**Kick-off: single-arm wafer transfer robot**

A chip maker that builds and runs its own process tools needs a robot to carry wafers between cassettes, an aligner and a process station, in clean air at normal pressure. Its own technicians will do the repairs, with hand tools, and must be able to change any motor or worn drive part on site. We plan 200 robots a year.

**Work**
- Wafers of 100 to 200 mm, touched on the back only; payload 1 kg.
- Lift 200 mm at up to 300 mm/s; turn through 330 degrees at 240 degrees/s; a top speed of 1,000 mm/s in and out.
- Stations lie up to 460 mm from the turning axis to the wafer's centre.
- With a 200 mm wafer drawn in, everything turns within a 550 mm circle.
- Cassette slots are 6.35 mm apart. Whatever enters between wafers is at most 3 mm thick.
- Repeatability 0.1 mm.

**Fit**
- The robot hangs in the tool's deck, through a round hole of 270 mm. The deck has three holes for M6 screws from below on a 288 mm circle, and two 4 mm dowels on 278 mm.
- At most 410 mm below the deck's top face. At the bottom of the lift the wafer lies no more than 110 mm above that face.
- At most 25 kg, so that two people can handle it.

**Supply and safety**
- A separate controller gives 200 V servo power and 24 V DC. House vacuum of -50 kPa comes in a 4 mm tube.
- After a stop or a power cut nothing may sink, and the wafer must stay held.
- The tool is closed and interlocked. Particles must not be driven up towards the wafer.

**Making it**
We have milling, turning, grinding, sheet metal, welding and finishing in house, and regular suppliers of castings, forgings, extrusions, mouldings, gears, ceramics and circuit boards.

The designer's answer:

**What the deck hole and the swing circle leave**

The hole gives a radius of 135 mm. A plain square column of 212 mm has corners at 150 mm and won't pass. With 44 mm cut off each corner they come in to 123 mm. The power connector's rim reaches 134.4 mm. It just passes, and has more room if the column is shifted forward on its way down.

The payload's steady load is small: 1 kg at 510 mm is 5 N m. The hard case is a blade caught in a station while the turning axis pushes at full torque. That case sizes the arm.

**Reaching 460 mm from inside a 550 mm circle**

A linear slide would put an open rail and a moving cable beside the wafer. Two equal links keep their joints closed. A motor at the elbow would add mass and cables there, so belts steer the arm instead. A standing 50-tooth pulley at the shoulder drives 25 teeth at the elbow, and 19 teeth there drive 38 at the wrist. The elbow turns twice as far as the shoulder, the hand keeps its heading, and the wrist runs straight through the turning axis.

The wafer's centre is 234 mm from the wrist. At 50 degrees of shoulder angle, links of 148 mm would just reach 460 mm. I take 180 mm: 360 sin 50° + 234 = 510 mm. Drawn back to -20 degrees, the hand's tail is the outermost point, at 246 mm.

**Which motors move with what**

Fixed motors would need two concentric splined shafts to pass turn and reach through 200 mm of lift. I let the drives ride instead. The turning drive sits on the lift carriage. The reach motor hangs inside the 110 mm mast and turns with it, so turning doesn't change the reach. The price is moving cables.

**Lift in 370 mm of column**

Four guide blocks run on two 15 mm rails. Their 81 mm spacing, 61.4 mm length and 203 mm of travel between stops use 345.4 mm of the 348 mm rails.

A toothed belt could lift the carriage, but a 16 x 10 ball screw is stiffer. About 12 kg moves, an estimate, so the motor holds 12 × 9.81 × 0.010 / 2π = 0.19 N m of its 0.48. Full speed takes 1,800 of its 3,000 rpm. A spring brake holds the carriage without power.

The end sensors are covered over the last 12 mm of the stroke, where speed towards the end falls to 50 mm/s. The acetal stops lie 1.5 mm past each end.

**Turn and reach torque**

Both drives use a 100 W servo, a belt and a hollow 50:1 strain wave reducer. The reducer's own bearing carries the next member.

- Turn: 3,000 rpm / (1.5 × 50) = 40 rpm, or 240 degrees/s. The motor gives 0.32 × 75 = 24 N m before losses; the reducer is rated at 16 N m, with a 34 N m peak.
- Reach: 3,000 / (2 × 50) = 30 rpm, or 180 degrees/s. The reducer's 5.4 N m gives 15 N at the wrist with the arm folded, or 8 m/s² for the hand and payload of 1.8 kg, before the links' own inertia. Its peak is 18 N m.

The amplifiers are limited to these peaks. Weight loads neither axis, so neither has a brake.

**A caught blade sets the belts**

At 34 N m and 510 mm the push at the wafer is 66.7 N. The upper belt then pulls 66.7 × 0.234 / 0.03024 = 516 N. The lower pulls (66.7 × 0.372 - 516 × 0.0151) / 0.0199, or about 854 N. I use 5 mm pitch polyurethane belts with aramid cords, 15 and 20 mm wide, which may pass 540 and 880 N. Caught nearer in, the upper belt is pulled harder: 34 / 0.0302 = 1,126 N with the wrist over the turning axis. A blade caught at its tip pulls the upper belt with 551 N even at full reach. The controller must therefore limit the turning torque in step with the reach, from 33 N m at full reach down to 16 N m with the wrist over the turning axis. That isn't in the model yet, which has a fixed limit of 34 N m. With the stepped limit a caught blade pulls the upper belt with at most 33 / 0.541 × 0.265 / 0.03024 = 535 N, and the lower with 829 N. Drawn in further, the blade turns inside the 550 mm circle, clear of the stations, and may have the full torque.

The shoulder pulley must hold 854 × 0.0398 = 34 N m without play. A key would have some, so it sits on a 1 in 10 taper, drawn up with 8 kN. With friction of 0.15 that holds 38 N m. Two dowels pass the torque from the shaft's foot into the mast.

**A thin hand that holds on**

The blade is lapped alumina, 2.3 mm thick and 2.5 mm over its suction ring. Under 1 kg it bends 0.4 mm; an aluminium one of that section would bend about five times as much. The 20 mm ring holds with 314 mm² × 0.05 MPa = 15.7 N. The valve is open at rest, so a power cut leaves the vacuum on.

**Lines that lift and turn**

Seven lines cross the lift in an energy chain of 35 mm bend radius. Four go on up a fixed tube through the turning reducer, into a coil of about 1 m in the mast. Half the turning range, 165 degrees, opens or closes its five turns by about 3.5 mm in radius. Only the vacuum tube enters the arm, through the hollow joint shafts.

**Making 200 a year**

Casting tools for the links would save little, since every seat and bearing bore needs milling afterwards. Links, plates and uprights are milled from 6061. The links' pockets open upwards and have corners of 6.5 mm or more, so one cutter can reach the lower link's floor, 33.5 mm down. Shafts, spacers and the rotary axes' stops are turned from stainless steel. The mast is a turned 304 tube between turned rims, which set the arm's plane. The spine and two bent 1.5 mm 5052 covers make the skin. Motors, reducers, screw, rails, bearings, belts, blade and vacuum parts are bought.

**Building and repairing it**

Rails and stops go on the spine, then the ball screw with its carriage, then the turning reducer and the mast. The reach drive is built aside and lowered in, and the turning motor and its belt follow. Base, posts and flange close the column. The links follow, phased in a jig that screws to the flange, then the hand and covers.

Arm belts are tightened by eccentrics from under the links. The reach drive lifts out with the lower link, once the hand and the upper link are off: at +30 degrees, two holes under the lower link's lid stand over the nuts that hold it. Four screws in the mast's side come out too. A hatch opens to the turning belt. That belt runs round the mast's four lines, so to change it the bracket below it comes off and the lines are freed at their ends outside the mast. Changing the upper arm belt means taking off the hand, and changing the lower one the upper link as well.

**Check against the brief**

- Payload 1 kg: strength met for carrying; at its clamp the blade bears 9.81 × 119 / 30.9 = 38 MPa, of about 300 for alumina. A caught blade leaves only 1 % in hand on the upper belt and 6 % on the lower; without the controller's limit on the turning torque it would overload the upper one. As 1 % doesn't cover the scatter of a torque limit, this one must be set lower or the upper belt made wider before release. Grip to be tested: with friction of 0.2, (15.7 + 9.8) × 0.2 = 5 N, so the controller must move 1 kg below 5 m/s² and turn it only with the arm drawn in.
- Wafers of 100 to 200 mm, touched on the back only: met, by a suction ring 26 mm across that stands 0.2 mm proud.
- Lift: 200 mm met. 300 mm/s is missed over the last 12 mm towards each end.
- Turn: 330 degrees and 240 degrees/s met, with no motor speed to spare.
- Top speed in and out: met, 1,131 mm/s at mid-travel. It falls to 727 mm/s at full reach.
- Reach: met, 510 mm. Turning circle: met, 493 mm.
- Thickness between wafers: met, 2.5 mm.
- Repeatability: to be tested. Belts, shoulder shaft and reducers all give a little under load; how much that makes at 510 mm must first be worked out against the 0.1 mm.
- Deck hole, screws and dowels: met, with 134.4 of 135 mm radius, threads on 288 mm and dowel holes on 278 mm. Depth: 370 mm of the 410 mm as modelled; whether the brake on the ball screw fits in the 40 mm left must be checked. Lowest wafer height: met, 97.5 mm.
- Mass: about 21 kg, an estimate; to be weighed.
- Supply: met, through one power connector, one signal connector and a 4 mm union.
- Stop and power cut: missed. The brake sits in the lift motor and holds through the lift belt, so a broken or removed belt would let the carriage sink. Before release the ball screw needs a spring brake of its own above its pulley, which the model doesn't have. Its size, its seat, and how far the column must grow downwards with the lift motor and belt are still to be worked out. The valve provides for the wafer; to be tested.
- Particles: a fan blows down out of the base, and labyrinths guard the joints. To be tested.
- Repair on site: planned only in part, and to be tested. The arm belts need the jig, and the turning belt is slow to change because of the lines through it. The shoulder shaft and its plate are reamed together and must be replaced as a pair. How the lift motor, ball screw, guides and turning reducer come out of the column is still to be planned.

The idlers are a weak spot too. The links leave room for 24 mm rollers, smaller than belt makers advise for bending a belt backwards, so belt life needs an endurance test. If the belts fail it, the links must be widened for larger rollers.

One question to you: may the lift slow to 50 mm/s for the last 12 mm towards each end, which then take 12 / 50 = 0.24 s?

design.py (build123d, millimetres) builds the pieces and their assembly, and ends with product, the parts list, where each made piece names the folder of its shop programs. Its other words: bodies: what moves as one, the first standing still; joins: how the copies of a body hold; joints: a tree, each at 0 in the pose drawn; stops: copies that meet at the end of a range; couples: gears, screws, belts and cables; cables: drawn only; order: each copy with the way it comes from, and how far; show: about six seconds of the product at work; stands: false if it is held, hung or bolted down; mounted: what a wall, door or bench holds; yearly: how many are made in a year; spec: the ratings, loads, sizes and flows of such a product; drives: what moves each axis; tools: tool points with their payload; unit: two parts of one bought reducer or screw; tolerances: datums, sizes and fits that matter, by piece. Part 1 of 5:

FILE: design.py
"""Three-axis atmospheric wafer transfer robot: lift, theta and a belt-coupled two-link arm with a vacuum blade."""
import math
from collections import namedtuple
from functools import cache

from build123d import *

# Names that end in _Z are levels above the underside of the base plate, with the lift lowered.

# ---- Column
COLUMN, CORNER, SHEET = 212, 44, 1.5
HALF = COLUMN / 2
FLAT = HALF - CORNER  # half the width of a main face
INNER = HALF - SHEET
FACET = (HALF + FLAT) / math.sqrt(2)  # from the column's centre to a cut corner
BASE_T, FLANGE_D, FLANGE_T, TOP_Z = 12, 300, 10, 380
ROOF_Z = TOP_Z - FLANGE_T
UPRIGHT_H = ROOF_Z - BASE_T
AXIS_X = 18  # theta, shoulder and folded wrist
EYE_R, MOUNT_R = 128.5, 144  # three M8 threads for lifting eyes; three M6 threads for bolts from under the deck, since the arm sweeps close over the flange
EARTH_Y = -31  # M6 earth thread in the base plate's edge
PORT_AT, PORT_D, PORT_CAP = (-62, -62), 14, (23, 21, 1)
PORT_PLUG, PORT_SHANK, PORT_BARB, PORT_BORE, PORT_SLIT, PORT_ROOT = 12, 13.96, 0.35, 11.5, 2.4, 1  # the cap's snap fingers
PORT_RAMP, PRY_AT, PRY = 30, (PORT_AT[0], PORT_AT[1] + 12), (7, 1.5)  # the barbs' backs slope, and a notch in the flange lets a nail under the cap
JIG_HOLES = [(PORT_AT[0] + s * 25, PORT_AT[1]) for s in (-1, 1)]  # M4, for the jig that holds the arm folded while it is phased or shipped
DECK_PIN_R, DECK_PIN_SIDE = 139, 21  # two dowel holes place the robot in its deck
HATCH, HATCH_Z, HATCH_PITCH, HATCH_WINDOW = (44, 130, 1), 220.5, 116, (32, 96)
BLOCK = (17, 16, 12)  # cover block: depth, width, height
BLOCK_HOLE, BLOCK_SHIFT, COVER_LUG_SHIFT = 11, 10, 17
COVER_LUG_HOLE, COVER_LUG_STUD, WELD_STUD, WELD_RELIEF = 3, -4, (3, 25, 4.5, 0.8), 6.4  # from the lug's middle; the stud's thread, length and flange
SEAM, COVER_HOLE = 0.25, 3.8  # the gap at a cover's edge and its screw holes take up the scatter of bending
COVER_BREAK, MOUTH_BREAK = 0.25, 0.2  # cut edges that a hand meets are broken: the covers' by brushing, the flange's holes by a countersink

# ---- Uprights
SPINE_T, LAND, POST_T = 15, 2, 9
SPINE_X = -HALF + SPINE_T / 2
RAIL_X = -HALF + SPINE_T
SPINE_FOOT, SPINE_FOOT_PINS = [(SPINE_X, y) for y in (-50, -16, 16, 50)], [(SPINE_X, y) for y in (-40, 40)]
SPINE_HEAD, SPINE_HEAD_PINS = [(SPINE_X, y) for y in (-38, -12, 12, 38)], [(SPINE_X, y) for y in (-25, 25)]
PIN_SLOT = (5, 4.04)  # at each end of the spine one dowel stands in a reamed hole, and the other in a slot that points at it
POST_Y = INNER - POST_T / 2
FRONT_POST_X, FRONT_POST_W = -5.5, 45
FRONT_POST_HOLES = [(11 * (k - 1.5), 0) for k in range(4)]
SIDE_POST = (20, 42)
SIDE_POST_X = INNER - SIDE_POST[0] / 2
SIDE_POST_HOLES = [(x, y) for x in (-5, 5) for y in (-13.5, 13.5)]
COVER_SCREW_Y, COVER_SCREW_Z = 8, (50, 191, 332)
REAR_W = 118
REAR_HOLES = [(32 * (k - 1.5), 0) for k in range(4)]
REAR_COVER_SCREWS = [(x, 280) for x in (-46, 46)]

# ---- Lift but for the stops
STROKE, OVERRUN = 200, 1.5  # the stops lie so far past each end of the stroke
SLOW_ZONE = 12  # the end sensors are covered from so far inside the stroke up to the stops
STOP_Z, STOP_PITCH, STOP_TONGUE, STOP_BODY, STOP_WALL, STOP_PROUD = (113, 331), 24, (14, 4), (32, 8), 5, 7
RAIL_Y, RAIL_L, RAIL_Z, RAIL_W, RAIL_PITCH, RAIL_SINK = 43, 348, 194, 15, 60, 5.3
RAIL_HOLES = [RAIL_PITCH * (k - 2.5) for k in range(6)]
GUIDE_H, GUIDE_HOLES, GUIDE_SPAN = 28, 26, 81
SCREW_X, SCREW_Z, SCREW_L, LEAD = -60, 70, 288, 10  # ball screw 16 x 10, from its shoulder
JOURNAL_L, DRIVE_END_L, NUT_D, NUT_L, NUT_FLANGE_T = 36, 15, 28, 47, 10
NUT_HOLES_R, NUT_ANGLES = 19, (45, 90, 135, 225, 270, 315)
SUPPORT_W, SUPPORT_NOSE, SUPPORT_Y, SUPPORT_BORE = 48, 18, 19.5, 24
SUPPORT_BACK = RAIL_X - SCREW_X
FIXED_H, FLOATING_H, FLOATING_Z, BEARING_CAP_T = 20, 12, 355, 3
RING_PROUD = 0.3  # the thrust bearings stand out of their seat, so that the cap clamps them
FIXED_Z = SCREW_Z - FIXED_H - RING_PROUD
FIXED_ROWS, FLOATING_ROWS = (5, 15), (6,)
SUPPORT_ROOM = 0.3  # a support stands on its groove's lower flank, which takes the lift's weight, and is so far clear of the upper
CAP_HOLES = [(x, y) for x in (-14, 14) for y in (-12, 12)]
SCREW_SPACER = 6
SEAT_H, SEAT_HALF, SEAT_W, WING_T, WING_W, WING_BACK, LUG = 20.5, 21, 49, 10, 92, 9.5, (6, 7)
WING_HOLES = [(15.5, y) for y in (-39.5, 39.5)]
LIFT_MOTOR_Y, LIFT_MOTOR_Z = -73.5, 40
BELT_WELL = (36, 9)  # in the base plate: the lift belt passes under its pulleys to be changed
SHELF_T, BRACKET_W, WEB_X, WEB_T, FOOT_T, FOOT_L = 6, 42, 18.5, 6, 8, 16
BRACKET_HOLES = [(WEB_X + WEB_T + FOOT_L / 2, y) for y in (-13, 13)]

# ---- Carriage and theta drive
DECK_Z, DECK_T, DECK_W, DECK_R, DECK_SLOT = 82, 23, 104, 57, 51
DECK_TOP_Z = DECK_Z + DECK_T
CHEEK, CHEEK_GROOVE = (12, 35, 125), 1
CHEEK_X, CHEEK_Z = RAIL_X + GUIDE_H, DECK_Z + DECK_T / 2
DECK_BACK = CHEEK_X + CHEEK[0] - CHEEK_GROOVE - AXIS_X
CHEEK_DECK_Y = (32, 47)
CHEEK_HOLES = [(y * GUIDE_HOLES / 2, b * GUIDE_SPAN / 2 + z * GUIDE_HOLES / 2) for b in (-1, 1) for y in (-1, 1) for z in (-1, 1)]
THETA_SIDE, THETA_PLATE, THETA_PLATE_R, THETA_PLATE_Y = -45, (59, 42, 5), 48, 14
THETA_PIN_R, STOP_PIN, PIN_RISE, DECK_START = 49.3, (4, 20), 7, 15
SLEEVE, SLEEVE_SEAT = (14, 17), 11.5  # the theta stop is tall, and meets the pin at its root
PILLAR_AT, PILLAR_L, CLIP_D, CLIP_T, CLIP_REACH = (48, 20), 30, 8, 1.2, 13  # the clip that carries the theta motor's cables
LEAD_CLIP_R, LEAD_CLIP_SIDE, LEAD_CLIP_REACH = 45, 42, 7.5  # the clip that holds the theta sensor's lead on the deck
FLAG_X, FLAG_FOOT, FLAG_FOOT_W, FLAG_Y, FLAG_DROP = 34, 22, 14, (34, 88), SLOW_ZONE + 6
FLAG_HOLES = [(x, 40) for x in (17, 24)]
# Hollow strain wave units of size 17 and 14, 50 to 1
RATIO = 50
THETA_UNIT = dict(flange=84, circle=74, screws=12, body=64, depth=28.5, out_z=20, length=56.5, bore=19, shaft=24, out=54, out_circle=40, hub=32, hub_circle=25.5)
REACH_UNIT = dict(flange=74, circle=64, screws=8, body=54, depth=26, out_z=19, length=52.5, bore=14, shaft=18, out=45, out_circle=34, hub=27, hub_circle=20.5)
UNIT_FLANGE_T, UNIT_THREAD, PILOT = 7, 4.5, 2
# AC servo motors of 40 mm frame: 30 mm pilot, two holes on 46 mm, 8 mm shaft
MOTOR, MOTOR_PILOT, MOTOR_CIRCLE, MOTOR_FLANGE, MOTOR_SHAFT = 40, 30, 46, 5, (8, 25)
SERVO_L, BRAKE_SERVO_L, SHAFT_FLAT, PLUG = 78, 128, 0.5, (11, 10, 16)

# ---- Mast and reach drive
MAST_D, MAST_WALL, MAST_FIT, MAST_TOP_Z = 110, 3, 104.5, 382
MAST_BASE_Z = DECK_TOP_Z + THETA_UNIT["out_z"] - PILOT
MAST_RIM, MAST_SPIGOT, MAST_FLOOR, MAST_SCREW_IN, MAST_SINK = 4, 12, 8, 6, 7
MAST_Z = MAST_BASE_Z + MAST_RIM
LINK_Z = 383
CAP_Z = LINK_Z + PILOT - REACH_UNIT["out_z"]  # top of the mast cap
CAP_T, SKIRT_D, SKIRT_BORE, SKIRT_SCREW_R, SKIRT_WINDOW = 22, 102, 88, 47.5, 48
CAP_RIM, COLLAR_SEAT, ROD_R, ROD_L, ROD_IN = 4, 4, 47, 230, 9  # two rods draw the cap's rim onto the tube, and the tube onto the base's
ROD_NUT, ROD_NUT_HEAD, ROD_NUT_THREAD = (7, 15), (10, 4), 12  # sleeve nuts, which a key reaches through the lower link
MAST_END_Z = CAP_Z - COLLAR_SEAT - CAP_RIM
REACH_PLATE_Z, REACH_PLATE_T, REACH_REBATE, BELT_PLAY = 303, 8, 1.5, 1.6
SHAFT_FOOT_Z = REACH_PLATE_Z + REACH_PLATE_T
CAP_H = CAP_Z - SHAFT_FOOT_Z + REACH_REBATE
REACH_PIN_R, SENSOR_WAY, PLATE_WAY, SENSOR_WAY_D = 44.5, (-36.5, 20), (-30, 16), 7  # the ways pass the sensor's plug
REACH_STROKE, REACH_OVERRUN, REACH_SLEEVE, REACH_SLEEVE_SEAT = (-40, 50), 5, (13, 15.5), 10
REACH_RANGE = [REACH_STROKE[0] - REACH_OVERRUN, REACH_STROKE[1] + REACH_OVERRUN]  # from stop to stop
SEAL_RING, CORD = 116, 1.5  # an O-ring behind the floating seal keeps it on its retainer
SEAL_D, SEAL_T, SEAL_GAP, RETAINER, RETAINER_R = 122, 3, 0.5, 130, 69

# ---- Arm
LINK = 180  # shoulder to elbow, and elbow to wrist
LOWER_H, UPPER_H, GAP, LID_T, LID_EDGE = 40, 32, 2, 2.5, 1
SHOULDER_R, ELBOW_R, CREASE, UPPER_R = 56, 36, 60, 35.5
UPPER_Z = LINK_Z + LOWER_H + GAP
HAND_Z = UPPER_Z + UPPER_H + GAP
LOWER_LID_HOLES = [(x, s * y) for x, y in ((49, 15), (-10, 45), (-49, 45), (-105, 38), (-160, 31)) for s in (1, -1)]
UPPER_LID_HOLES = [(-26 - 65 * k, s * 31.5) for k in range(3) for s in (1, -1)] + [(-LINK - 31.5, 0)]
# Inside of the links, with levels above each link's underside
FLOOR_T, LOWER_WALL, UPPER_WALL, BOSS_R, POCKET_R = 4, 5, 6.7, 3.5, 6.5  # the lower belt, 3.8 thick, passes between the wall and the elbow hub's collar in a gap of 4.8
WRIST_ROOM_R, IDLER_ROOM_R = 32.3, 14.5  # the upper link's wall is thinner round the wrist's belt and round the idlers' throw
LOWER_PAD, UPPER_PAD, PAD_D, WAY_W, WAY_FLOOR, LOWER_WAY, UPPER_WAY = 9.5, 7, 43, 8, 1.5, 48, -120
SHOULDER_SCREW_SEAT, KEY_WAY_D, KEY_WAY_REACH = 6, 6, 30  # at that reach angle two holes in the lower link's floor stand over the mast's nuts
LOWER_BELT, UPPER_BELT, IDLER_BAND = 22, 14, 28
LOWER_IDLER_X, UPPER_IDLER_X, LOWER_STACK, UPPER_STACK = 90, 53, 3, 2  # from the large pulley; bearings in an idler
IDLER_BASE, IDLER_FOOT_D, IDLER_HEAD, IDLER_THREAD = 1.5, 20, (11, 2), 13
IDLER_BOSS_D = 13  # the spacer's boss takes the whole face of the inner ring, and bridges the eccentric's hole
ECCENTRIC, ECCENTRIC_D, ECCENTRIC_FLANGE, ECCENTRIC_WEB, SPANNER_R, SPANNER_D = 2, 12, (20, 2), 2.5, 8, 2
ECCENTRIC_SET = 30  # degrees past mid-throw with a belt of nominal length: a quarter of the throw slackens it, the rest tightens it
FOOT_D, FOOT_H, FOOT_CIRCLE, FOOT_SEAT, ELBOW_COLLAR, WRIST_COLLAR, HUB_LIFT = 38, 5, 29, 6, 10, 7, 0.5  # the wrist hub runs so close over its shaft's foot
JOINT_D, JOINT_BORE, JOINT_SPACER, PRELOAD = 15, 8, 18, 0.02  # the inner spacer is ground so much shorter than the hub's land
TUBE_BUSH = (7, JOINT_BORE, 12, 8, 0.5)  # bore, outside, flange, length, flange's thickness
NECK_D, NECK_FLATS, NECK_THREAD, NECK_PRESS, RELIEF, BROACH_PILOT = 12, 10.6, 7, 0.04, 1.6, 10.5
HUB_D, HUB_CIRCLE, HUB_START, HUB_PILOT, HEADING_TRIM = 46, 40, 30, 32, 5  # slots let the hand turn on its hub by so many degrees each way, over half a tooth
ELBOW_FLANGE, ELBOW_NUT_SEAT, ELBOW_NUT_D, ELBOW_NUT_HEAD, ELBOW_NUT_THREAD, NUT_SPANNER = (31.5, 1.2), 13, 18, 1.6, 5.6, (12.5, 2.5)  # the flanges pass the upper link's pilot
MAZE_W, MAZE_DEEP, MAZE_GAP, MAZE_R, COLLAR_MAZE_R, COLLAR_MAZE_DEEP = 2, 1.3, 0.4, 25.6, 52.8, 2  # labyrinth: a rib on the hub or the collar runs free in a groove
LID_HOLE, RIB_W = HUB_D + 2 * MAZE_GAP, MAZE_W - 2 * MAZE_GAP
SHOULDER_FOOT_D, SHOULDER_FOOT_R, SHOULDER_WAY = 30, 11, (9, 54)  # the bore is wider up to that level, and is drilled from both ends
SHOULDER_BEARING, RING_FLOAT, SHOULDER_HUB_D, SHOULDER_PULLEY_H, SHOULDER_FLANGE, SHOULDER_RECESS = 4, 0.6, 24, 18.5, (82, 1.2), 62
SHOULDER_DOWEL, SHOULDER_DOWEL_SIDE = (4, 12), 50
TAPER, TAPER_L = 0.1, 12  # the shoulder pulley's seat, 1 in 10
LOCKNUT_H, THREAD_PAST = 5.4, 0.6

# ---- Belts: teeth of the belt, of the first pulley and of the second, and their form
# ISO 13050 round teeth: pitch, belt's width, from the pitch line to the back and to the land, radius and height of a tooth, radius at a groove's mouth
Form = namedtuple("Form", "pitch width back land tooth_r tooth_h mouth_r")
HTD_3M, HTD_5M, FLANK = Form(3, 9, 0.8, 0.38, 0.87, 1.17, 0.3), Form(5, 15, 1.15, 0.57, 1.49, 2.08, 0.45), 8
LIFT_BELT, THETA_BELT, REACH_BELT = (78, 24, 24, HTD_3M), (90, 45, 30, HTD_3M), (43, 32, 16, HTD_3M)
LOWER_BELT_TEETH, UPPER_BELT_TEETH = (112, 50, 25, HTD_5M._replace(width=20)), (103, 38, 19, HTD_5M)
BELT_FLOAT, TOOTH_PLAY = 0.3, 0.01  # the arm's pulleys have gapless grooves
LOWER_FACE, UPPER_FACE = (belt[3].width + 2 * BELT_FLOAT for belt in (LOWER_BELT_TEETH, UPPER_BELT_TEETH))
GROOVE_D, GROOVE_SINK = 2, 0.3  # on the motors' side of the reducers
STOCK_HUB_L, STOCK_FLANGE, STOCK_FACE = 7.5, 1.2, 10.3
STOCK_MID = STOCK_HUB_L + STOCK_FLANGE + STOCK_FACE / 2
INPUT_L, INPUT_FLANGE = 12, 1.5

# ---- Hand
PLATE_T, COVER_H, COVER_WALL, COVER_ROOF, COVER_EDGE = 8, 25, 2.5, 2, 1.5
TAIL_HALF, WING_HALF, TAIL_Y, WING_Y, NOSE_Y, TONGUE_Y = 27, 56, 122, (15, -33), -61, -115
CLAMP_L, CLAMP_T = 27, 4
CLAMP_HOLES = [(x, y) for x in (-22, 22) for y in (-8.5, 8.5)]
CLAMP_Y = TONGUE_Y + CLAMP_L / 2
BLADE_W, BLADE_T, BLADE_ROOT, BLADE_TIP = 35, 2.3, -89, -265
BLADE_SEAT = PLATE_T - BLADE_T + 0.25  # the blade stands proud, so that the clamp squeezes it
BLADE_PINS = [(-11, CLAMP_Y), (11, CLAMP_Y - 5)]  # staggered, so that the blade goes in one way up only
WAFER_Y, SUCTION_D, SUCTION_PAD = -234, 20, (26, 0.2)  # only this lapped ring touches the wafer
COVER_HOLES = [(s * x, y) for x, y in ((22, -52), (19, 113)) for s in (1, -1)]
ROOT_PORT_Y, ELBOW_PORT_Y = -102, -38
PLATE_DUCT_DEEP, BLADE_SKIN = 2.5, 0.7
DUCT_W, STRIP_W, STRIP_T, STRIP_OVER, RING_SEAT = 3, 10, 0.5, 6, 1.15
FILTER_AT, FILTER_PITCH, FILTER_EAR, FILTER_L, FILTER_H = (-9, 62), 20, 10, 52, 9
FITTING_TURN, FITTING_H, FITTING_L = 55, 12, 18.5

# ---- Electrics and vacuum on the rear upright, as x and level
PANEL_X, PANEL_Z, PANEL, PANEL_WINDOW = -25, 92, (60, 132), (42, 116)
PANEL_HOLES = [(x, z) for x in (-25.5, 25.5) for z in (-60, 60)]
POWER_AT, SIGNAL_AT, UNION_AT, PANEL_EARTH_AT = (0, -32), (-8, 23), (11, 23), (11, 2)  # on the panel
POWER_HOLES = [(x, z) for x in (-14.7, 14.7) for z in (-14.7, 14.7)]  # MIL-C-5015 shell size 20
# D-sub of shell size B, MIL-DTL-24308, mounted behind the panel: its fixing centres, its rear shell, and the standard cut-out with an open slot at each end
SIGNAL_PITCH, SIGNAL_SHELL, SIGNAL_CUT_OUT, SIGNAL_SLOT, SIGNAL_FLANGE, SIGNAL_INSERT = 47.04, (10.7, 41.3, 6), (11.5, 42.5), 3.2, 1, 4
SIGNAL_HOLES, PANEL_NUTS = [(0, s * SIGNAL_PITCH / 2) for s in (-1, 1)], [(POWER_AT[0] + x, POWER_AT[1] + z) for x, z in POWER_HOLES]
BOARD, BOARD_AT, STANDOFF = (104, 60, 1.6), (-6, 332), 6
BOARD_HOLES = [(x, y) for x in (-47, 47) for y in (-14, 25)]
SOCKETS = {"lift encoder": -43, "fan": -32, "valve": -24, "grip switch": -16, "reach encoder": -5, "theta encoder": 8, "reach home": 26, "theta home": 35}  # along the board's lower edge
SIDE_SOCKETS, HOST_SOCKET = {"lift top": -5.5, "lift home": 2, "lift bottom": 9.5, "cell": 17}, 5.5  # up its right and its left edge
CELL, CELL_GRIP, CELL_Z, CELL_SCREW_X, CELL_CLIP_REACH = (14.5, 50.5), 14.44, 300, 4, 15.5  # the encoders' cell, on the side post's rear flank
EARTH_AT, BASE_EARTH_AT, TAG_T = (24, 36), (-12, 40), 0.8
RECEPTACLE_FLANGE, UNION_L, SENSOR_EAR = 3.2, 20, 2.5
VALVE_AT, VALVE_HOLES, VALVE_T, VALVE_PORT, GAUGE_PORT = (-12, 178), [(0, -9), (0, 9)], 14, (-7.5, 18), (-7.5, 2)
CABLE_CLAMP_AT, CABLE_CLAMP, CABLE_CLAMP_PITCH, SQUEEZE = (-34, 240), (48, 12, 8), 40, 0.9  # a lane is so much of its cable's diameter deep
LANES = {"lift encoder": (-13, 5), "fan": (-7.5, 2.5), "reach encoder": (-2.5, 4), "theta encoder": (3.5, 4), "theta home": (8.5, 2.5), "reach home": (13, 2.5)}
SENSOR_HOLES = [(x, 6.5) for x in (-3.7, 3.7)]
LIFT_SENSOR_X = AXIS_X + FLAG_X - SHEET / 2
LIFT_SENSORS = [(DECK_Z - FLAG_DROP + SLOW_ZONE, -1), (DECK_Z + 4, 1), (DECK_Z - 2 * SHEET + STROKE - SLOW_ZONE, 1)]  # bottom, home, top: the beam's level, and the way that the ear points
FAN_AT, FAN, FAN_T, GUARD_T = (54, -33), 60, 15, 1.6
FAN_HOLES = [(x, y) for x in (-25, 25) for y in (-25, 25)]

# ---- Moving harness
# An energy chain stands behind the mast and takes the lift's stroke. The lines lie in it in two layers, and bend at 8 diameters or more
CHAIN, CHAIN_ROOM, CHAIN_R, CHAIN_PITCH, CHAIN_LINKS = (23, 12.5), (16, 10.3), 35, 13, 18
CHAIN_X, CHAIN_Y, FIXED_END_Z, MOVING_END_Z = -2, 69, 168, 68  # the bend's centre, and the pivots of the end brackets
CHAIN_BEND_Z = (CHAIN_LINKS * CHAIN_PITCH - math.pi * CHAIN_R + FIXED_END_Z + MOVING_END_Z) / 2
END_T, END_SCREW, END_HOLES, END_TIE, END_TONGUE, TIE = 2.1, 8, (-4, 4), 18.5, 22, (3.6, 1.2)  # an end bracket's floor; from its pivot to its screws, its tie and its tongue's end
LAYER = 2.05  # from the middle of the chain or of the mast's bundle to a line's
CHAIN_LANES = {"reach power": (-1, -5.8), "reach home": (-1, -1.7), "theta power": (-1, 5.4), "reach encoder": (1, -5.8), "vacuum": (1, -1.7), "theta encoder": (1, 2.5), "theta home": (1, 6.2)}
CHAIN_BLOCK, CHAIN_BLOCK_Z, CHAIN_BLOCK_ROWS = (10, 20, 33.5), 166, (-5, 5)
HANGER_W, HANGER_POST, HANGER_RISER, HANGER_BEAM, HANGER_END, HANGER_ROWS = 12, (33, 52), (26, 34), (-27, -12), 78, (38.5, 47)  # the harness bracket, along y and under the deck
EYE_D, EYE_LIP, EYE_GRIP, MOUTH_BUSH = 26, 2.5, 6, (12, 13, 17, 3, 0.5)
# A tube that stands on the carriage leads the mast's lines through the theta reducer. Above it they rise in a coil, which takes theta's turn and lets the reach drive be lifted out
LINER_D, LINER_BORE, LINER_Z, LINER_COLLAR, LINER_BUSH = 16, 13, 47.5, (18, 1), (16, 18, 24, 9, 1)  # the bush's bore, outside, flange, length and flange's thickness
COIL_ARM_Z, COIL_ARM_EYE, COIL_ARM, COIL_BOSS_X = MAST_BASE_Z + MAST_FLOOR + 6, (22, 6), (30, 12, 12), 15
COIL_R, COIL_CLIP_D, COIL_PILLAR_L, COIL_START, COIL_TURNS = 34, 10, 90, 235, 5
COIL_SCREW_R = COIL_R - CLIP_REACH

# ---- Standard parts
THREAD = {2.5: 0.45, 3: 0.5, 4: 0.7, 5: 0.8, 6: 1, 8: 1.25}
CLEAR = {2.5: 2.9, 3: 3.4, 4: 4.5, 5: 5.5, 6: 6.6}
HEAD = {3: 5.5, 4: 7, 5: 8.5, 6: 10}  # ISO 4762
SINK = 2.24  # ISO 10642: head across, in thread diameters
BEARING = {"628": (8, 24, 8), "6000": (10, 26, 8), "7001": (12, 28, 8), "6803": (17, 26, 5), "71802": (15, 24, 5)}
IDLER = "628"
NUT = {3: (5.5, 2.4), 4: (7, 3.2)}  # ISO 4032
WASHER = {3: (3.2, 7, 0.5), 4: (4.3, 9, 0.8), 6: (6.4, 12, 1.6)}  # ISO 7089
CLINCH_HOLE, LEAD_IN, SPRING_WASHER_T = 4.2, 0.4, 0.9
PRESS, RING_PRESS = 0.02, 0.01  # a dowel's hole and an outer ring's seat are so much under size

UP, DOWN, RIGHT, LEFT, BACK, FRONT = (0, 0, 1), (0, 0, -1), (1, 0, 0), (-1, 0, 0), (0, 1, 0), (0, -1, 0)
ON, UNDER = (Align.CENTER, Align.CENTER, Align.MIN), (Align.CENTER, Align.CENTER, Align.MAX)


# ================================================================ Patterns and features
def polar(r, angle):
    return r * math.cos(math.radians(angle)), r * math.sin(math.radians(angle))


def ring(r, count, start=0):
    return [polar(r, start + 360 * k / count) for k in range(count)]


def shifted(points, dx, dy=0):
    return [(x + dx, y + dy) for x, y in points]


def turned_by(points, angle):
    c, s = polar(1, angle)
    return [(c * x - s * y, s * x + c * y) for x, y in points]


def facing(normal, points):
    """Places whose z points out of the work."""
    return [Location(Plane(origin=p, z_dir=normal)) for p in points]


def tops(points, z):
    return facing(UP, [(x, y, z) for x, y in points])


def bottoms(points, z):
    return facing(DOWN, [(x, y, z) for x, y in points])


def radial(r, z):
    """The four screws at an end of the mast."""
    return [Location(Plane(origin=(x * r, y * r, z), z_dir=(x, y, 0))) for x, y in ring(1, 4, 45)]


def drilled(places, d, depth):
    with Locations(*places):
        Cylinder(d / 2, depth, align=UNDER, mode=Mode.SUBTRACT)


def tapped(places, m, depth):
    """A blind thread, drilled three pitches deeper."""
    drilled(places, m, depth)
    drilled(places, m - THREAD[m], depth + 3 * THREAD[m])


def counterbored(places, m, depth, sunk, broken=0):
    drilled(places, CLEAR[m], depth)
    drilled(places, HEAD[m] + 1, sunk)
    if broken:
        coned(places, HEAD[m] + 1 + 2 * broken)


def coned(places, d):
    with Locations(*places):
        Cone(0, d / 2, d / 2, align=UNDER, mode=Mode.SUBTRACT)


def countersunk(places, m, depth):
    drilled(places, CLEAR[m], depth)
    coned(places, SINK * m)


def seat(places, d, depth):
    """A bore that fits, with its lead-in."""
    drilled(places, d, depth)
    with Locations(*places):
        Cone(d / 2, d / 2 + LEAD_IN, LEAD_IN, align=UNDER, mode=Mode.SUBTRACT)


def slab(sketch, z0, z1, mode=Mode.ADD):
    extrude(sketch.moved(Pos(0, 0, z0)), amount=z1 - z0, dir=UP, mode=mode)


def ring_groove(at, r, z0, z1):
    """One turn of a labyrinth."""
    with BuildSketch() as groove:
        with Locations(at):
            Circle(r + MAZE_W / 2)
            Circle(r - MAZE_W / 2, mode=Mode.SUBTRACT)
    slab(groove.sketch, z0, z1, Mode.SUBTRACT)


def profile(outside, inside):
    """Half section (r, z) of a turned piece, from its steps (diameter, up to z) outside and inside; both lists begin with the lower end's z.
    A step with two diameters is a cone. Outer corners get a lead-in where there is room."""
    def stairs(steps):
        z, points = steps[0], []
        for *d, top in steps[1:]:
            points, z = points + [p for p in ((d[0] / 2, z), (d[-1] / 2, top)) if p not in points], top
        return points
    corners, section = stairs(outside) + stairs(inside)[::-1], []
    for a, b, c in zip(corners[-1:] + corners, corners, corners[1:] + corners[:1]):
        (ur, uz), (vr, vz), back, on = (b[0] - a[0], b[1] - a[1]), (c[0] - b[0], c[1] - b[1]), math.dist(a, b), math.dist(b, c)
        cut = min(LEAD_IN, 0.2 * back, 0.2 * on) if b[0] and ur * vz - uz * vr > 0.99 * back * on else 0
        section += [(b[0] - cut * ur / back, b[1] - cut * uz / back), (b[0] + cut * vr / on, b[1] + cut * vz / on)] if cut else [b]
    return section


def revolved(outside, inside):
    with BuildSketch(Plane.XZ) as section:
        Polygon(*profile(outside, inside), align=None)
    revolve(section.sketch, Axis.Z)


# ================================================================ Belt layout
def pitch_r(teeth, form=HTD_3M):
    return teeth * form.pitch / (2 * math.pi)


def tip_d(teeth, form=HTD_3M):
    return round(2 * (pitch_r(teeth, form) - form.land), 2)


def wraps(wheels):
    """Upper half of a belt round wheels (x, y, pitch radius; negative on the belt's back): each wheel with its angles of arrival and leaving, and the free run after it."""
    angles, runs = [math.pi], []
    for (x0, y0, r0), (x1, y1, r1) in zip(wheels, wheels[1:]):
        span = math.hypot(x1 - x0, y1 - y0)
        angles.append(math.atan2(y1 - y0, x1 - x0) + math.acos((r0 - r1) / span))
        runs.append(math.sqrt(span**2 - (r0 - r1) ** 2))
    return list(zip(wheels, angles, angles[1:] + [0], runs + [0]))


def taut(belt, layout, slack, tight):
    """The setting between slack and tight at which the belt's length is used up."""
    for _ in range(40):
        middle = (slack + tight) / 2
        length = 2 * sum(r * (a - b) + run for (_, _, r), a, b, run in wraps(layout(belt, middle)))
        slack, tight = (middle, tight) if length < belt[0] * belt[3].pitch else (slack, middle)
    return round(middle, 2)


def two_wheels(belt, centres):
    return [(0, 0, pitch_r(belt[1])), (centres, 0, pitch_r(belt[2]))]


def with_idlers(belt, y):
    _, large, small, form = belt
    x = LOWER_IDLER_X if belt is LOWER_BELT_TEETH else UPPER_IDLER_X
    return [(0, 0, pitch_r(large, form)), (x, y, -BEARING[IDLER][1] / 2 - form.back), (LINK, 0, pitch_r(small, form))]


def belt_point(wheels, s, h):
    """The point s along the upper half of the pitch line, and h outside it."""
    for (x, y, r), a, b, run in wraps(wheels):
        turn = min(s, r * (a - b))
        angle, s = a - turn / r, s - turn
        if s <= run + 1e-6 or not run:
            return x + (r + h) * math.cos(angle) + s * math.sin(angle), y + (r + h) * math.sin(angle) - s * math.cos(angle)
        s -= run


def groove_r(teeth):
    """From a pulley's axis to the centres of its round-bottomed grooves."""
    return tip_d(teeth) / 2 - GROOVE_SINK


def gapless_groove(teeth, form):
    """An arm pulley's groove on the x axis: the centre and radius of its bottom, and the centre of the round at its mouth on the +y side."""
    r, tip = form.tooth_r + TOOTH_PLAY, tip_d(teeth, form) / 2
    x = tip - form.tooth_h + form.tooth_r
    angle = FLANK + math.degrees(math.asin((r + form.mouth_r - polar(x, FLANK)[1]) / (tip - form.mouth_r)))
    return Vector(x, 0), r, Vector(polar(tip - form.mouth_r, angle))


def far_start(belt):
    """Where the second pulley's first groove lies, if the first pulley has one on the line of centres."""
    return belt[0] % 2 * 180 / belt[2]


LIFT_CENTRES, THETA_CENTRES, REACH_CENTRES = (taut(belt, two_wheels, 20, 120) for belt in (LIFT_BELT, THETA_BELT, REACH_BELT))
LOWER_IDLER_Y, UPPER_IDLER_Y = (taut(belt, with_idlers, 34, 15) for belt in (LOWER_BELT_TEETH, UPPER_BELT_TEETH))
LIFT_SIDE = math.degrees(math.asin(LIFT_MOTOR_Y / LIFT_CENTRES))
LIFT_MOTOR_X = SCREW_X + polar(LIFT_CENTRES, LIFT_SIDE)[0]
MOTOR_HOLES, THETA_MOTOR_HOLES = ring(MOTOR_CIRCLE / 2, 2, 45), ring(MOTOR_CIRCLE / 2, 2, 135)
THETA_PLATE_HOLES = [(THETA_PLATE_R, y) for y in (-THETA_PLATE_Y, THETA_PLATE_Y)]
FOOT_HOLES, HUB_HOLES = ring(FOOT_CIRCLE / 2, 4, 45), ring(HUB_CIRCLE / 2, 6, HUB_START)
SHOULDER_FOOT_HOLES = [polar(SHOULDER_FOOT_R, angle) for angle in range(90, 271, 45)]
SHOULDER_DOWEL_HOLES = [polar(SHOULDER_FOOT_R, s * SHOULDER_DOWEL_SIDE) for s in (1, -1)]
SKIRT_HOLES, RETAINER_HOLES, ROD_HOLES = ring(SKIRT_SCREW_R, 4, 45), ring(RETAINER_R, 4, 45), ring(ROD_R, 2, 90)
REACH_STOP_TOUCH = 2 * math.degrees(math.asin((REACH_SLEEVE[0] + STOP_PIN[0]) / 4 / REACH_PIN_R))
REACH_STOPS = [polar(REACH_PIN_R, 180 + end + s * REACH_STOP_TOUCH) for end, s in zip(REACH_RANGE, (-1, 1))]
DECK_PIN_HOLES = ring(DECK_PIN_R, 2, DECK_PIN_SIDE)
FLANGE_THREADS = [(ring(MOUNT_R, 3, 90), 6), (ring(EYE_R, 3, 90), 8)]
FILTER_HOLES = [(FILTER_AT[0] + FILTER_EAR, FILTER_AT[1] + s * FILTER_PITCH / 2) for s in (-1, 1)]
POST_HOLES = shifted(FRONT_POST_HOLES, FRONT_POST_X, -POST_Y) + shifted(SIDE_POST_HOLES, SIDE_POST_X) + shifted(REAR_HOLES, 0, POST_Y)
GRILLE = shifted([(0, 0)] + ring(11, 6) + ring(22, 12), *FAN_AT)
# Cover blocks: the way that a cut corner faces, and the block's place along it
LOW_BLOCKS, HIGH_BLOCKS, COVER_LUG = [(-45, 0), (45, 0), (135, -BLOCK_SHIFT)], [(135, -BLOCK_SHIFT)], (-135, COVER_LUG_SHIFT)


def block_holes(blocks):
    return [turned_by([(FACET - SHEET - BLOCK_HOLE, along)], side)[0] for side, along in blocks]


def on_facet(side, along, z, out=0):
    return Location(Plane(origin=(*turned_by([(FACET + out, along)], side)[0], z), x_dir=(*polar(1, side + 90), 0), z_dir=(*polar(1, side), 0)))


def idler_holes(x, y):
    """Seats of the eccentrics of two idlers."""
    along, across = polar(ECCENTRIC, ECCENTRIC_SET)
    return [(-x - along, s * (y - across)) for s in (1, -1)]


def idler_floor(level, stack):
    """Top of the pad under the two idlers of a belt."""
    return level - stack * BEARING[IDLER][2] / 2 - IDLER_BASE


def input_z(unit):
    """Level of a reducer's input end, from its seat."""
    return unit["out_z"] + 1 - unit["length"]


THETA_SENSOR_HOLES = shifted(SENSOR_HOLES, THETA_PIN_R)
REACH_SENSOR_HOLES = shifted(SENSOR_HOLES, -REACH_PIN_R)
LIFT_SENSOR_HOLES = [(LIFT_SENSOR_X + x, z + way * y) for z, way in LIFT_SENSORS for x, y in SENSOR_HOLES]
CABLE_CLAMP_HOLES = [(s * CABLE_CLAMP_PITCH / 2, 0) for s in (-1, 1)]
FIXED_END_X, MOVING_END_X = (CHAIN_X + s * CHAIN_R - CHAIN[1] / 2 for s in (-1, 1))  # the faces that the chain's ends are screwed to
CHAIN_BLOCK_AT, HANGER_X = (FIXED_END_X - CHAIN_BLOCK[0] / 2, CHAIN_BLOCK_Z), MOVING_END_X - HANGER_W / 2 - AXIS_X
CHAIN_BLOCK_HOLES, HANGER_HOLES = [(0, y) for y in CHAIN_BLOCK_ROWS], [(HANGER_X, y) for y in HANGER_ROWS]
LEAD_CLIP_HOLE, COIL_PILLAR_AT = polar(LEAD_CLIP_R + LEAD_CLIP_REACH, LEAD_CLIP_SIDE), (-COIL_SCREW_R, 0)


# ================================================================ Column
def make_base_plate():
    with BuildPart() as plate:
        with BuildSketch() as outline:
            Rectangle(COLUMN, COLUMN)
            chamfer(outline.vertices(), CORNER)
            fillet(outline.vertices(), 2 * SHEET)
            with Locations(SPINE_FOOT_PINS[1]):
                SlotOverall(*PIN_SLOT, rotation=90, mode=Mode.SUBTRACT)
        extrude(amount=BASE_T)
        drilled(facing(LEFT, [(-HALF, EARTH_Y, BASE_T / 2)]), 6, 12)
        drilled(facing(LEFT, [(-HALF, EARTH_Y, BASE_T / 2)]), 6 - THREAD[6], 15)
        # Fixings of the uprights, the fan, the earth lead and the lift motor
        counterbored(bottoms(SPINE_FOOT, 0), 5, BASE_T, 6)
        counterbored(bottoms(POST_HOLES, 0), 4, BASE_T, 5)
        countersunk(bottoms(block_holes([*LOW_BLOCKS, COVER_LUG]), 0), 3, BASE_T)
        drilled(tops(SPINE_FOOT_PINS[:1], BASE_T), 4, BASE_T)
        drilled(tops(GRILLE, BASE_T), 9, BASE_T)
        drilled(tops([*shifted(FAN_HOLES, *FAN_AT), BASE_EARTH_AT], BASE_T), 4, BASE_T)
        drilled(tops(shifted(BRACKET_HOLES, LIFT_MOTOR_X, LIFT_MOTOR_Y), BASE_T), 6, BASE_T)
        with BuildSketch() as well:
            SlotCenterPoint(((SCREW_X + LIFT_MOTOR_X) / 2, LIFT_MOTOR_Y / 2), (SCREW_X, 0), BELT_WELL[0])
        slab(well.sketch, BASE_T - BELT_WELL[1], BASE_T, Mode.SUBTRACT)
    return plate.part


def make_flange():
    with BuildPart() as flange:
        with BuildSketch():
            Circle(FLANGE_D / 2)
            with Locations(SPINE_HEAD_PINS[1]):
                SlotOverall(*PIN_SLOT, rotation=90, mode=Mode.SUBTRACT)
        extrude(amount=FLANGE_T)
        chamfer(flange.faces().filter_by(Axis.Z).edges(), LEAD_IN)
        for holes, d in [*FLANGE_THREADS, (DECK_PIN_HOLES, 4)]:
            drilled(tops(holes, FLANGE_T), d, FLANGE_T)
            coned(tops(holes, FLANGE_T) + bottoms(holes, 0), d + 2 * MOUTH_BREAK)
        counterbored(tops(POST_HOLES, FLANGE_T), 4, FLANGE_T, 4.2, MOUTH_BREAK)
        countersunk(tops(block_holes([*HIGH_BLOCKS, COVER_LUG]), FLANGE_T), 3, FLANGE_T)
        tapped(tops(JIG_HOLES, FLANGE_T), 4, 6)
        seat(tops([PORT_AT], FLANGE_T), PORT_D, FLANGE_T)
        drilled(tops([PRY_AT], FLANGE_T), *PRY)
        # Under the arm: the spine's fixings, the mast's opening and the seal's recess
        counterbored(tops(SPINE_HEAD, FLANGE_T), 5, FLANGE_T, 5.2, MOUTH_BREAK)
        drilled(bottoms(SPINE_HEAD_PINS[:1], 0), 4, FLANGE_T)
        seat(tops([(AXIS_X, 0)], FLANGE_T), MAST_D + 2, FLANGE_T)
        drilled(bottoms([(AXIS_X, 0)], 0), SEAL_D + 1, SEAL_T)
        tapped(bottoms(shifted(RETAINER_HOLES, AXIS_X), 0), 3, 6)
    return flange.part


def make_port_cap():
    """Closes a service port in the flange."""
    with BuildPart() as cap:
        # Four fingers, whose barbs catch under the flange
        barb = PORT_D + 2 * PORT_BARB
        ramp = (barb - PORT_SHANK) / 2 / math.tan(math.radians(PORT_RAMP))
        revolved([-PORT_PLUG, (barb, -FLANGE_T - ramp), (barb, PORT_SHANK, -FLANGE_T), (PORT_SHANK, 0)], [-PORT_PLUG, (0, 0)])
        with Locations((0, 0, -PORT_ROOT)):
            Cylinder(PORT_BORE / 2, PORT_PLUG, align=UNDER, mode=Mode.SUBTRACT)
            with PolarLocations(0, 2, 0, 180):
                Box(2 * PORT_D, PORT_SLIT, PORT_PLUG, align=UNDER, mode=Mode.SUBTRACT)
        with BuildSketch():
            RectangleRounded(PORT_CAP[0], PORT_CAP[1], 2)
        extrude(amount=PORT_CAP[2])
    return cap.part


def make_spine():
    """The left face of the column. Origin: the middle of its outer lower edge."""
    def level(z):
        return z - BASE_T
    with BuildPart() as spine:
        Box(SPINE_T, 2 * FLAT, UPRIGHT_H, align=(Align.MIN, Align.CENTER, Align.MIN))
        Box(SPINE_T + LAND, 2 * RAIL_Y - RAIL_W, UPRIGHT_H, align=(Align.MIN, Align.CENTER, Align.MIN))  # the rails' shoulders
        for z, height, rows in ((FIXED_Z, FIXED_H, FIXED_ROWS), (FLOATING_Z, FLOATING_H, FLOATING_ROWS)):  # grooves of the screw's supports
            with Locations((SPINE_T, 0, level(z))):
                Box(LAND, 2 * FLAT, height + SUPPORT_ROOM, align=(Align.MIN, Align.CENTER, Align.MIN), mode=Mode.SUBTRACT)
            tapped(facing(RIGHT, [(SPINE_T, s * SUPPORT_Y, level(z) + row) for s in (-1, 1) for row in rows]), 4, 8)
        tapped(facing(RIGHT, [(SPINE_T, s * RAIL_Y, level(RAIL_Z) + z) for s in (-1, 1) for z in RAIL_HOLES]), 4, 8)
        for start, size in ((0, STOP_TONGUE), (STOP_WALL, STOP_BODY)):
            with BuildSketch(Plane.YZ.offset(start)):
                with Locations(*[(0, level(z)) for z in STOP_Z]):
                    SlotOverall(*size)
            extrude(amount=SPINE_T + LAND, mode=Mode.SUBTRACT)
        drilled(facing(LEFT, [(0, s * STOP_PITCH / 2, level(z)) for s in (-1, 1) for z in STOP_Z]), CLEAR[3], STOP_WALL)
        tapped(bottoms(shifted(SPINE_FOOT, HALF), 0), 5, 12)
        tapped(tops(shifted(SPINE_HEAD, HALF), UPRIGHT_H), 5, 13)
        drilled(bottoms(shifted(SPINE_FOOT_PINS, HALF), 0) + tops(shifted(SPINE_HEAD_PINS, HALF), UPRIGHT_H), 4 - PRESS, 10)
    return spine.part


def make_lift_stop():
    """Acetal buffer whose tongue shows in the spine. Origin: the face that the screws draw on."""
    with BuildPart() as stop:
        with BuildSketch():
            SlotOverall(STOP_BODY[0] - 0.2, STOP_BODY[1] - 0.1)
        extrude(amount=SPINE_T + LAND + STOP_PROUD - STOP_WALL)
        with BuildSketch():
            SlotOverall(STOP_TONGUE[0] - 0.2, STOP_TONGUE[1] - 0.2)
        extrude(amount=-STOP_WALL)
        tapped(bottoms([(s * STOP_PITCH / 2, 0) for s in (-1, 1)], 0), 3, 9)
    return stop.part


def end_threads(holes):
    tapped(bottoms(holes, 0) + tops(holes, UPRIGHT_H), 4, 12)


def make_front_post():
    with BuildPart() as post:
        Box(FRONT_POST_W, POST_T, UPRIGHT_H, align=ON)
        end_threads(FRONT_POST_HOLES)
    return post.part


CELL_THREAD = facing(BACK, [(CELL_SCREW_X, SIDE_POST[1] / 2, CELL_Z - BASE_T)])


def make_side_post():
    with BuildPart() as post:
        Box(*SIDE_POST, UPRIGHT_H, align=ON)
        end_threads(SIDE_POST_HOLES)
        tapped(facing(RIGHT, [(SIDE_POST[0] / 2, s * COVER_SCREW_Y, z - BASE_T) for s in (-1, 1) for z in COVER_SCREW_Z]), 3, 6)
        tapped(CELL_THREAD, 4, 8)
    return post.part


REAR_THREADS = shifted(PANEL_HOLES, PANEL_X, PANEL_Z) + REAR_COVER_SCREWS + shifted(BOARD_HOLES, *BOARD_AT) + shifted(VALVE_HOLES, *VALVE_AT) + shifted(CABLE_CLAMP_HOLES, *CABLE_CLAMP_AT) + LIFT_SENSOR_HOLES


def make_rear_upright():
    with BuildPart() as upright:
        Box(REAR_W, POST_T, UPRIGHT_H, align=ON)
        end_threads(REAR_HOLES)
        with BuildSketch(Plane.XZ):
            with Locations((PANEL_X, PANEL_Z - BASE_T)):
                RectangleRounded(*PANEL_WINDOW, 6.5)
        extrude(amount=POST_T, both=True, mode=Mode.SUBTRACT)
        drilled(facing(FRONT, [(x, -POST_T / 2, z - BASE_T) for x, z in REAR_THREADS]), 3, POST_T)
        drilled(facing(FRONT, [(EARTH_AT[0], -POST_T / 2, EARTH_AT[1] - BASE_T)]), 4, POST_T)
        countersunk(facing(BACK, [(x, POST_T / 2, z - BASE_T) for x, z in shifted(CHAIN_BLOCK_HOLES, *CHAIN_BLOCK_AT)]), 4, POST_T)
    return upright.part


def make_cover_block():
    """Origin: the lower edge of the face that the cover lies on, which looks along x."""
    with BuildPart() as block:
        Box(*BLOCK, align=(Align.MAX, Align.CENTER, Align.MIN))
        drilled(tops([(-BLOCK_HOLE, 0)], BLOCK[2]), 3, BLOCK[2])
        tapped(facing(RIGHT, [(0, 0, BLOCK[2] / 2)]), 3, 5.5)
    return block.part


def make_cover_lug():
    """Sits on a stud inside the front cover's free end, and is screwed to the base plate or the flange. Origin as for the cover block"""
    with BuildPart() as lug:
        Box(*BLOCK, align=(Align.MAX, Align.CENTER, Align.MIN))
        drilled(tops([(-BLOCK_HOLE, COVER_LUG_HOLE)], BLOCK[2]), 3, BLOCK[2])
        stud = facing(RIGHT, [(0, COVER_LUG_STUD, BLOCK[2] / 2)])
        drilled(stud, CLEAR[3], BLOCK[0])
        coned(stud, WELD_RELIEF)
    return lug.part


COVER_START = 1.3  # keeps a cover's inner corner off the spine
COVER_LINE = [(-HALF + COVER_START, FLAT + COVER_START), (-FLAT, HALF), (FLAT, HALF), (HALF, FLAT), (HALF, SEAM)]  # outer face of the rear cover
COVER_Z, COVER_HEIGHT = BASE_T + SEAM, UPRIGHT_H - 2 * SEAM

def cover_shell(cover, side):
    """Half of the column's skin, at the rear (1) or the front (-1), with its screws into the side post."""
    lean, square = SHEET * math.tan(math.pi / 8), SHEET / math.sqrt(2)
    inward = [(square, -square), (lean, -SHEET), (-lean, -SHEET), (-SHEET, -lean), (-SHEET, 0)]
    outer = [(x, side * y) for x, y in COVER_LINE]
    inner = [(x + u, side * (y + v)) for (x, y), (u, v) in zip(COVER_LINE, inward)]
    with BuildSketch() as section:
        Polygon(*(outer + inner[::-1])[::-side], align=None)
        for corners, radius in ((outer[1:-1], 2 * SHEET), (inner[1:-1], SHEET)):
            fillet([v for v in section.vertices() if any(math.dist((v.X, v.Y), p) < 1e-4 for p in corners)], radius)
    slab(section.sketch, 0, COVER_HEIGHT)
    ends = [edge for edge in cover.edges().filter_by(Axis.Z) if any(math.dist((edge.center().X, edge.center().Y), p) < 1e-4 for p in (outer[0], outer[-1], inner[0], inner[-1]))]
    chamfer([*ends, *cover.faces().filter_by(Axis.Z).edges()], COVER_BREAK)
    drilled(facing(RIGHT, [(HALF, side * COVER_SCREW_Y, z - COVER_Z) for z in COVER_SCREW_Z]), COVER_HOLE, SHEET)


def break_window(cover):
    """Both rims of the window that was cut last."""
    chamfer([edge for edge in cover.edges(Select.LAST) if edge.length > SHEET + 0.01], COVER_BREAK)


LOW_BLOCK_Z, HIGH_BLOCK_Z = BASE_T + BLOCK[2] / 2, ROOF_Z - BLOCK[2] / 2
FRONT_FACET_SCREWS = [(*LOW_BLOCKS[0], LOW_BLOCK_Z)]
REAR_FACET_SCREWS = [(*LOW_BLOCKS[1], LOW_BLOCK_Z), (*LOW_BLOCKS[2], LOW_BLOCK_Z), (*HIGH_BLOCKS[0], HIGH_BLOCK_Z)]
HATCH_SIDE, HATCH_LEVELS = -45, [HATCH_Z + s * HATCH_PITCH / 2 for s in (-1, 1)]


def make_front_cover():
    with BuildPart() as cover:
        cover_shell(cover, -1)
        drilled([on_facet(side, along, z - COVER_Z) for side, along, z in FRONT_FACET_SCREWS], COVER_HOLE, SHEET)
        drilled([on_facet(HATCH_SIDE, 0, z - COVER_Z) for z in HATCH_LEVELS], CLINCH_HOLE, SHEET)
        with BuildSketch(Plane(on_facet(HATCH_SIDE, 0, HATCH_Z - COVER_Z))):
            RectangleRounded(*HATCH_WINDOW, 4)  # way to the theta belt
        extrude(amount=-SHEET, mode=Mode.SUBTRACT)
        break_window(cover)
    return cover.part


def make_rear_cover():
    with BuildPart() as cover:
        cover_shell(cover, 1)
        drilled([on_facet(side, along, z - COVER_Z) for side, along, z in REAR_FACET_SCREWS], COVER_HOLE, SHEET)
        drilled(facing(BACK, [(x, HALF, z - COVER_Z) for x, z in REAR_COVER_SCREWS]), COVER_HOLE, SHEET)
        with BuildSketch(Plane.XZ.offset(-HALF)):
            with Locations((PANEL_X, PANEL_Z - COVER_Z)):
                RectangleRounded(PANEL[0] + 1, PANEL[1] + 1, 3.5)
        extrude(amount=SHEET, mode=Mode.SUBTRACT)
        break_window(cover)
    return cover.part


def make_hatch():
    with BuildPart() as hatch:
        with BuildSketch():
            RectangleRounded(HATCH[0], HATCH[1], 3)
        extrude(amount=HATCH[2])
        drilled(tops([(0, s * HATCH_PITCH / 2) for s in (-1, 1)], HATCH[2]), CLEAR[3], HATCH[2])
    return hatch.part


def make_connector_panel():
    """Origin: the middle of its outer face; z points into the column."""
    with BuildPart() as panel:
        with BuildSketch():
            RectangleRounded(*PANEL, 3)
            with Locations(SIGNAL_AT):
                RectangleRounded(*SIGNAL_CUT_OUT, 2, mode=Mode.SUBTRACT)
                SlotCenterToCenter(SIGNAL_PITCH, SIGNAL_SLOT, rotation=90, mode=Mode.SUBTRACT)
        extrude(amount=SHEET)
        for points, d in (([POWER_AT], 29.5), ([UNION_AT], 12.5), ([PANEL_EARTH_AT], 4), (PANEL_NUTS, CLINCH_HOLE), (PANEL_HOLES, CLEAR[3])):
            drilled(tops(points, SHEET), d, SHEET)
    return panel.part


def make_cable_clamp():
    with BuildPart() as clamp:
        Box(*CABLE_CLAMP, align=ON)
        for x, d in LANES.values():
            with Locations((x, 0, 0)):
                Box(d + 0.1, CABLE_CLAMP[1], SQUEEZE * d, align=ON, mode=Mode.SUBTRACT)
        drilled(tops(CABLE_CLAMP_HOLES, CABLE_CLAMP[2]), CLEAR[3], CABLE_CLAMP[2])
    return clamp.part


CHAIN_BLOCK_THREADS = facing(RIGHT, [(CHAIN_BLOCK[0] / 2, FIXED_END_Z - END_SCREW - CHAIN_BLOCK_Z, INNER - POST_T - CHAIN_Y + y) for y in END_HOLES])


def make_chain_block():
    """Stands on the rear upright, and holds the energy chain's fixed end."""
    with BuildPart() as block:
        Box(*CHAIN_BLOCK, align=ON)
        tapped(bottoms(CHAIN_BLOCK_HOLES, 0), 4, 9)
        drilled(CHAIN_BLOCK_THREADS, 3, CHAIN_BLOCK[0])
    return block.part


def make_junction_board():
    with BuildPart() as board:
        Box(*BOARD, align=ON)
        drilled(tops(BOARD_HOLES, BOARD[2]), 3.2, BOARD[2])
    return board.part


SEAL_STEPS = [0, (SEAL_D, SEAL_T - 0.8 * CORD), (SEAL_RING, SEAL_T - 0.1)], [0, (MAST_D + 2 * SEAL_GAP, SEAL_T - 0.1)]


def make_mast_seal():
    with BuildPart() as seal:
        revolved(*SEAL_STEPS)
    return seal.part


def make_seal_retainer():
    with BuildPart() as retainer:
        with BuildSketch():
            RectangleRounded(RETAINER, RETAINER, 25)
            Circle(MAST_D / 2 + 1.5, mode=Mode.SUBTRACT)
        extrude(amount=SHEET)
        drilled(tops(RETAINER_HOLES, SHEET), CLEAR[3], SHEET)
    return retainer.part


# ================================================================ Lift
def support_block(height, rows):
    """Origin on the ball screw's axis; the back sits in a groove of the spine."""
    with BuildSketch() as outline:
        with Locations(((SUPPORT_BACK + SUPPORT_NOSE) / 2, 0)):
            RectangleRounded(SUPPORT_NOSE - SUPPORT_BACK, SUPPORT_W, 0.5)
    slab(outline.sketch, 0, height)
    drilled(facing(RIGHT, [(SUPPORT_NOSE, s * SUPPORT_Y, z) for s in (-1, 1) for z in rows]), CLEAR[4], SUPPORT_NOSE - SUPPORT_BACK)


def make_fixed_support():
    with BuildPart() as support:
        support_block(FIXED_H, FIXED_ROWS)
        seat(tops([(0, 0)], FIXED_H), BEARING["7001"][1], 2 * BEARING["7001"][2] - RING_PROUD)
        drilled(tops([(0, 0)], FIXED_H), SUPPORT_BORE, FIXED_H)
        tapped(tops(CAP_HOLES, FIXED_H), 3, 6.5)
    return support.part


def make_floating_support():
    with BuildPart() as support:
        support_block(FLOATING_H, FLOATING_ROWS)
        seat(tops([(0, 0)], FLOATING_H), BEARING["6000"][1], FLOATING_H)
    return support.part


def make_bearing_cap():
    with BuildPart() as cap:
        with BuildSketch():
            RectangleRounded(2 * SUPPORT_NOSE + 2, 2 * SUPPORT_NOSE, 4)
            Circle(11.5, mode=Mode.SUBTRACT)
        extrude(amount=BEARING_CAP_T)
        drilled(tops(CAP_HOLES, BEARING_CAP_T), CLEAR[3], BEARING_CAP_T)
    return cap.part


SCREW_SPACER_STEPS = [0, (17, SCREW_SPACER)], [0, (12.1, SCREW_SPACER)]


def make_screw_spacer():
    with BuildPart() as spacer:
        revolved(*SCREW_SPACER_STEPS)
    return spacer.part


NUT_HOLES = [polar(NUT_HOLES_R, angle) for angle in NUT_ANGLES]


def make_nut_seat():
    with BuildPart() as block:
        with BuildSketch() as outline:
            Rectangle(2 * SEAT_HALF, SEAT_W)
            with Locations((WING_BACK, 0)):
                Rectangle(SEAT_HALF - WING_BACK, WING_W, align=(Align.MIN, Align.CENTER))
            fillet([v for v in outline.vertices() if abs(v.X - WING_BACK) < 0.01 and abs(v.Y) < WING_W / 2 - 1], 1.5)
        extrude(amount=WING_T)
        Box(2 * SEAT_HALF, SEAT_W, SEAT_H, align=ON)
        with Locations((-SEAT_HALF, 0, SEAT_H)):  # the lug that meets the stops
            Box(LUG[0], SEAT_W, LUG[1], align=(Align.MAX, Align.CENTER, Align.MAX))
        seat(bottoms([(0, 0)], 0), NUT_D, SEAT_H)
        tapped(bottoms(NUT_HOLES, 0), 5, 12)
        drilled(tops(WING_HOLES, WING_T), CLEAR[5], WING_T)
    return block.part


def motor_face(holes, thickness, z):
    """Pilot bore and two M4 threads of a 40 mm servo frame."""
    seat(tops([(0, 0)], z), MOTOR_PILOT, thickness)
    drilled(tops(holes, z), 4, thickness)


def make_lift_motor_bracket():
    height, low = LIFT_MOTOR_Z - BASE_T, (Align.MIN, Align.CENTER, Align.MIN)
    with BuildPart() as bracket:
        with Locations((-BRACKET_W / 2 + 1, 0, height - SHELF_T)):
            Box(BRACKET_W / 2 - 1 + WEB_X, BRACKET_W, SHELF_T, align=low)
        with Locations((WEB_X, 0, 0)):
            Box(WEB_T, BRACKET_W, height, align=low)
            Box(WEB_T + FOOT_L, BRACKET_W, FOOT_T, align=low)
        with BuildSketch():
            with Locations(*BRACKET_HOLES):
                SlotCenterToCenter(3, CLEAR[6], rotation=90)  # sets the belt's tension
        extrude(amount=FOOT_T, mode=Mode.SUBTRACT)
        motor_face(MOTOR_HOLES, SHELF_T, height)
    return bracket.part


# ================================================================ Carriage and theta drive
DECK_UNIT_HOLES = ring(THETA_UNIT["circle"] / 2, THETA_UNIT["screws"], DECK_START)
DECK_WING_HOLES = shifted(WING_HOLES, SCREW_X - AXIS_X)


def make_carriage_deck():
    with BuildPart() as deck:
        with BuildSketch() as outline:
            Circle(DECK_R)
            Rectangle(-DECK_BACK, DECK_W, align=(Align.MAX, Align.CENTER))
            Rectangle(3 * DECK_W, DECK_W, mode=Mode.INTERSECT)
            with Locations((SCREW_X - AXIS_X, 0)):  # room for the ball nut
                RectangleRounded(2 * SEAT_HALF, DECK_SLOT, 8.5, mode=Mode.SUBTRACT)
        extrude(amount=DECK_T)
        seat(tops([(0, 0)], DECK_T), THETA_UNIT["body"], DECK_T)
        tapped(tops(DECK_UNIT_HOLES + THETA_SENSOR_HOLES, DECK_T) + bottoms(FLAG_HOLES, 0), 3, 6.5)
        tapped(bottoms(turned_by(THETA_PLATE_HOLES, THETA_SIDE) + [PILLAR_AT] + HANGER_HOLES, 0) + tops([LEAD_CLIP_HOLE], DECK_T), 4, 9.5)
        tapped(tops(DECK_WING_HOLES + [(-THETA_PIN_R, 0)], DECK_T), 5, 12)
        tapped(facing(LEFT, [(DECK_BACK, s * y, DECK_T / 2) for s in (-1, 1) for y in CHEEK_DECK_Y]), 5, 11)
    return deck.part
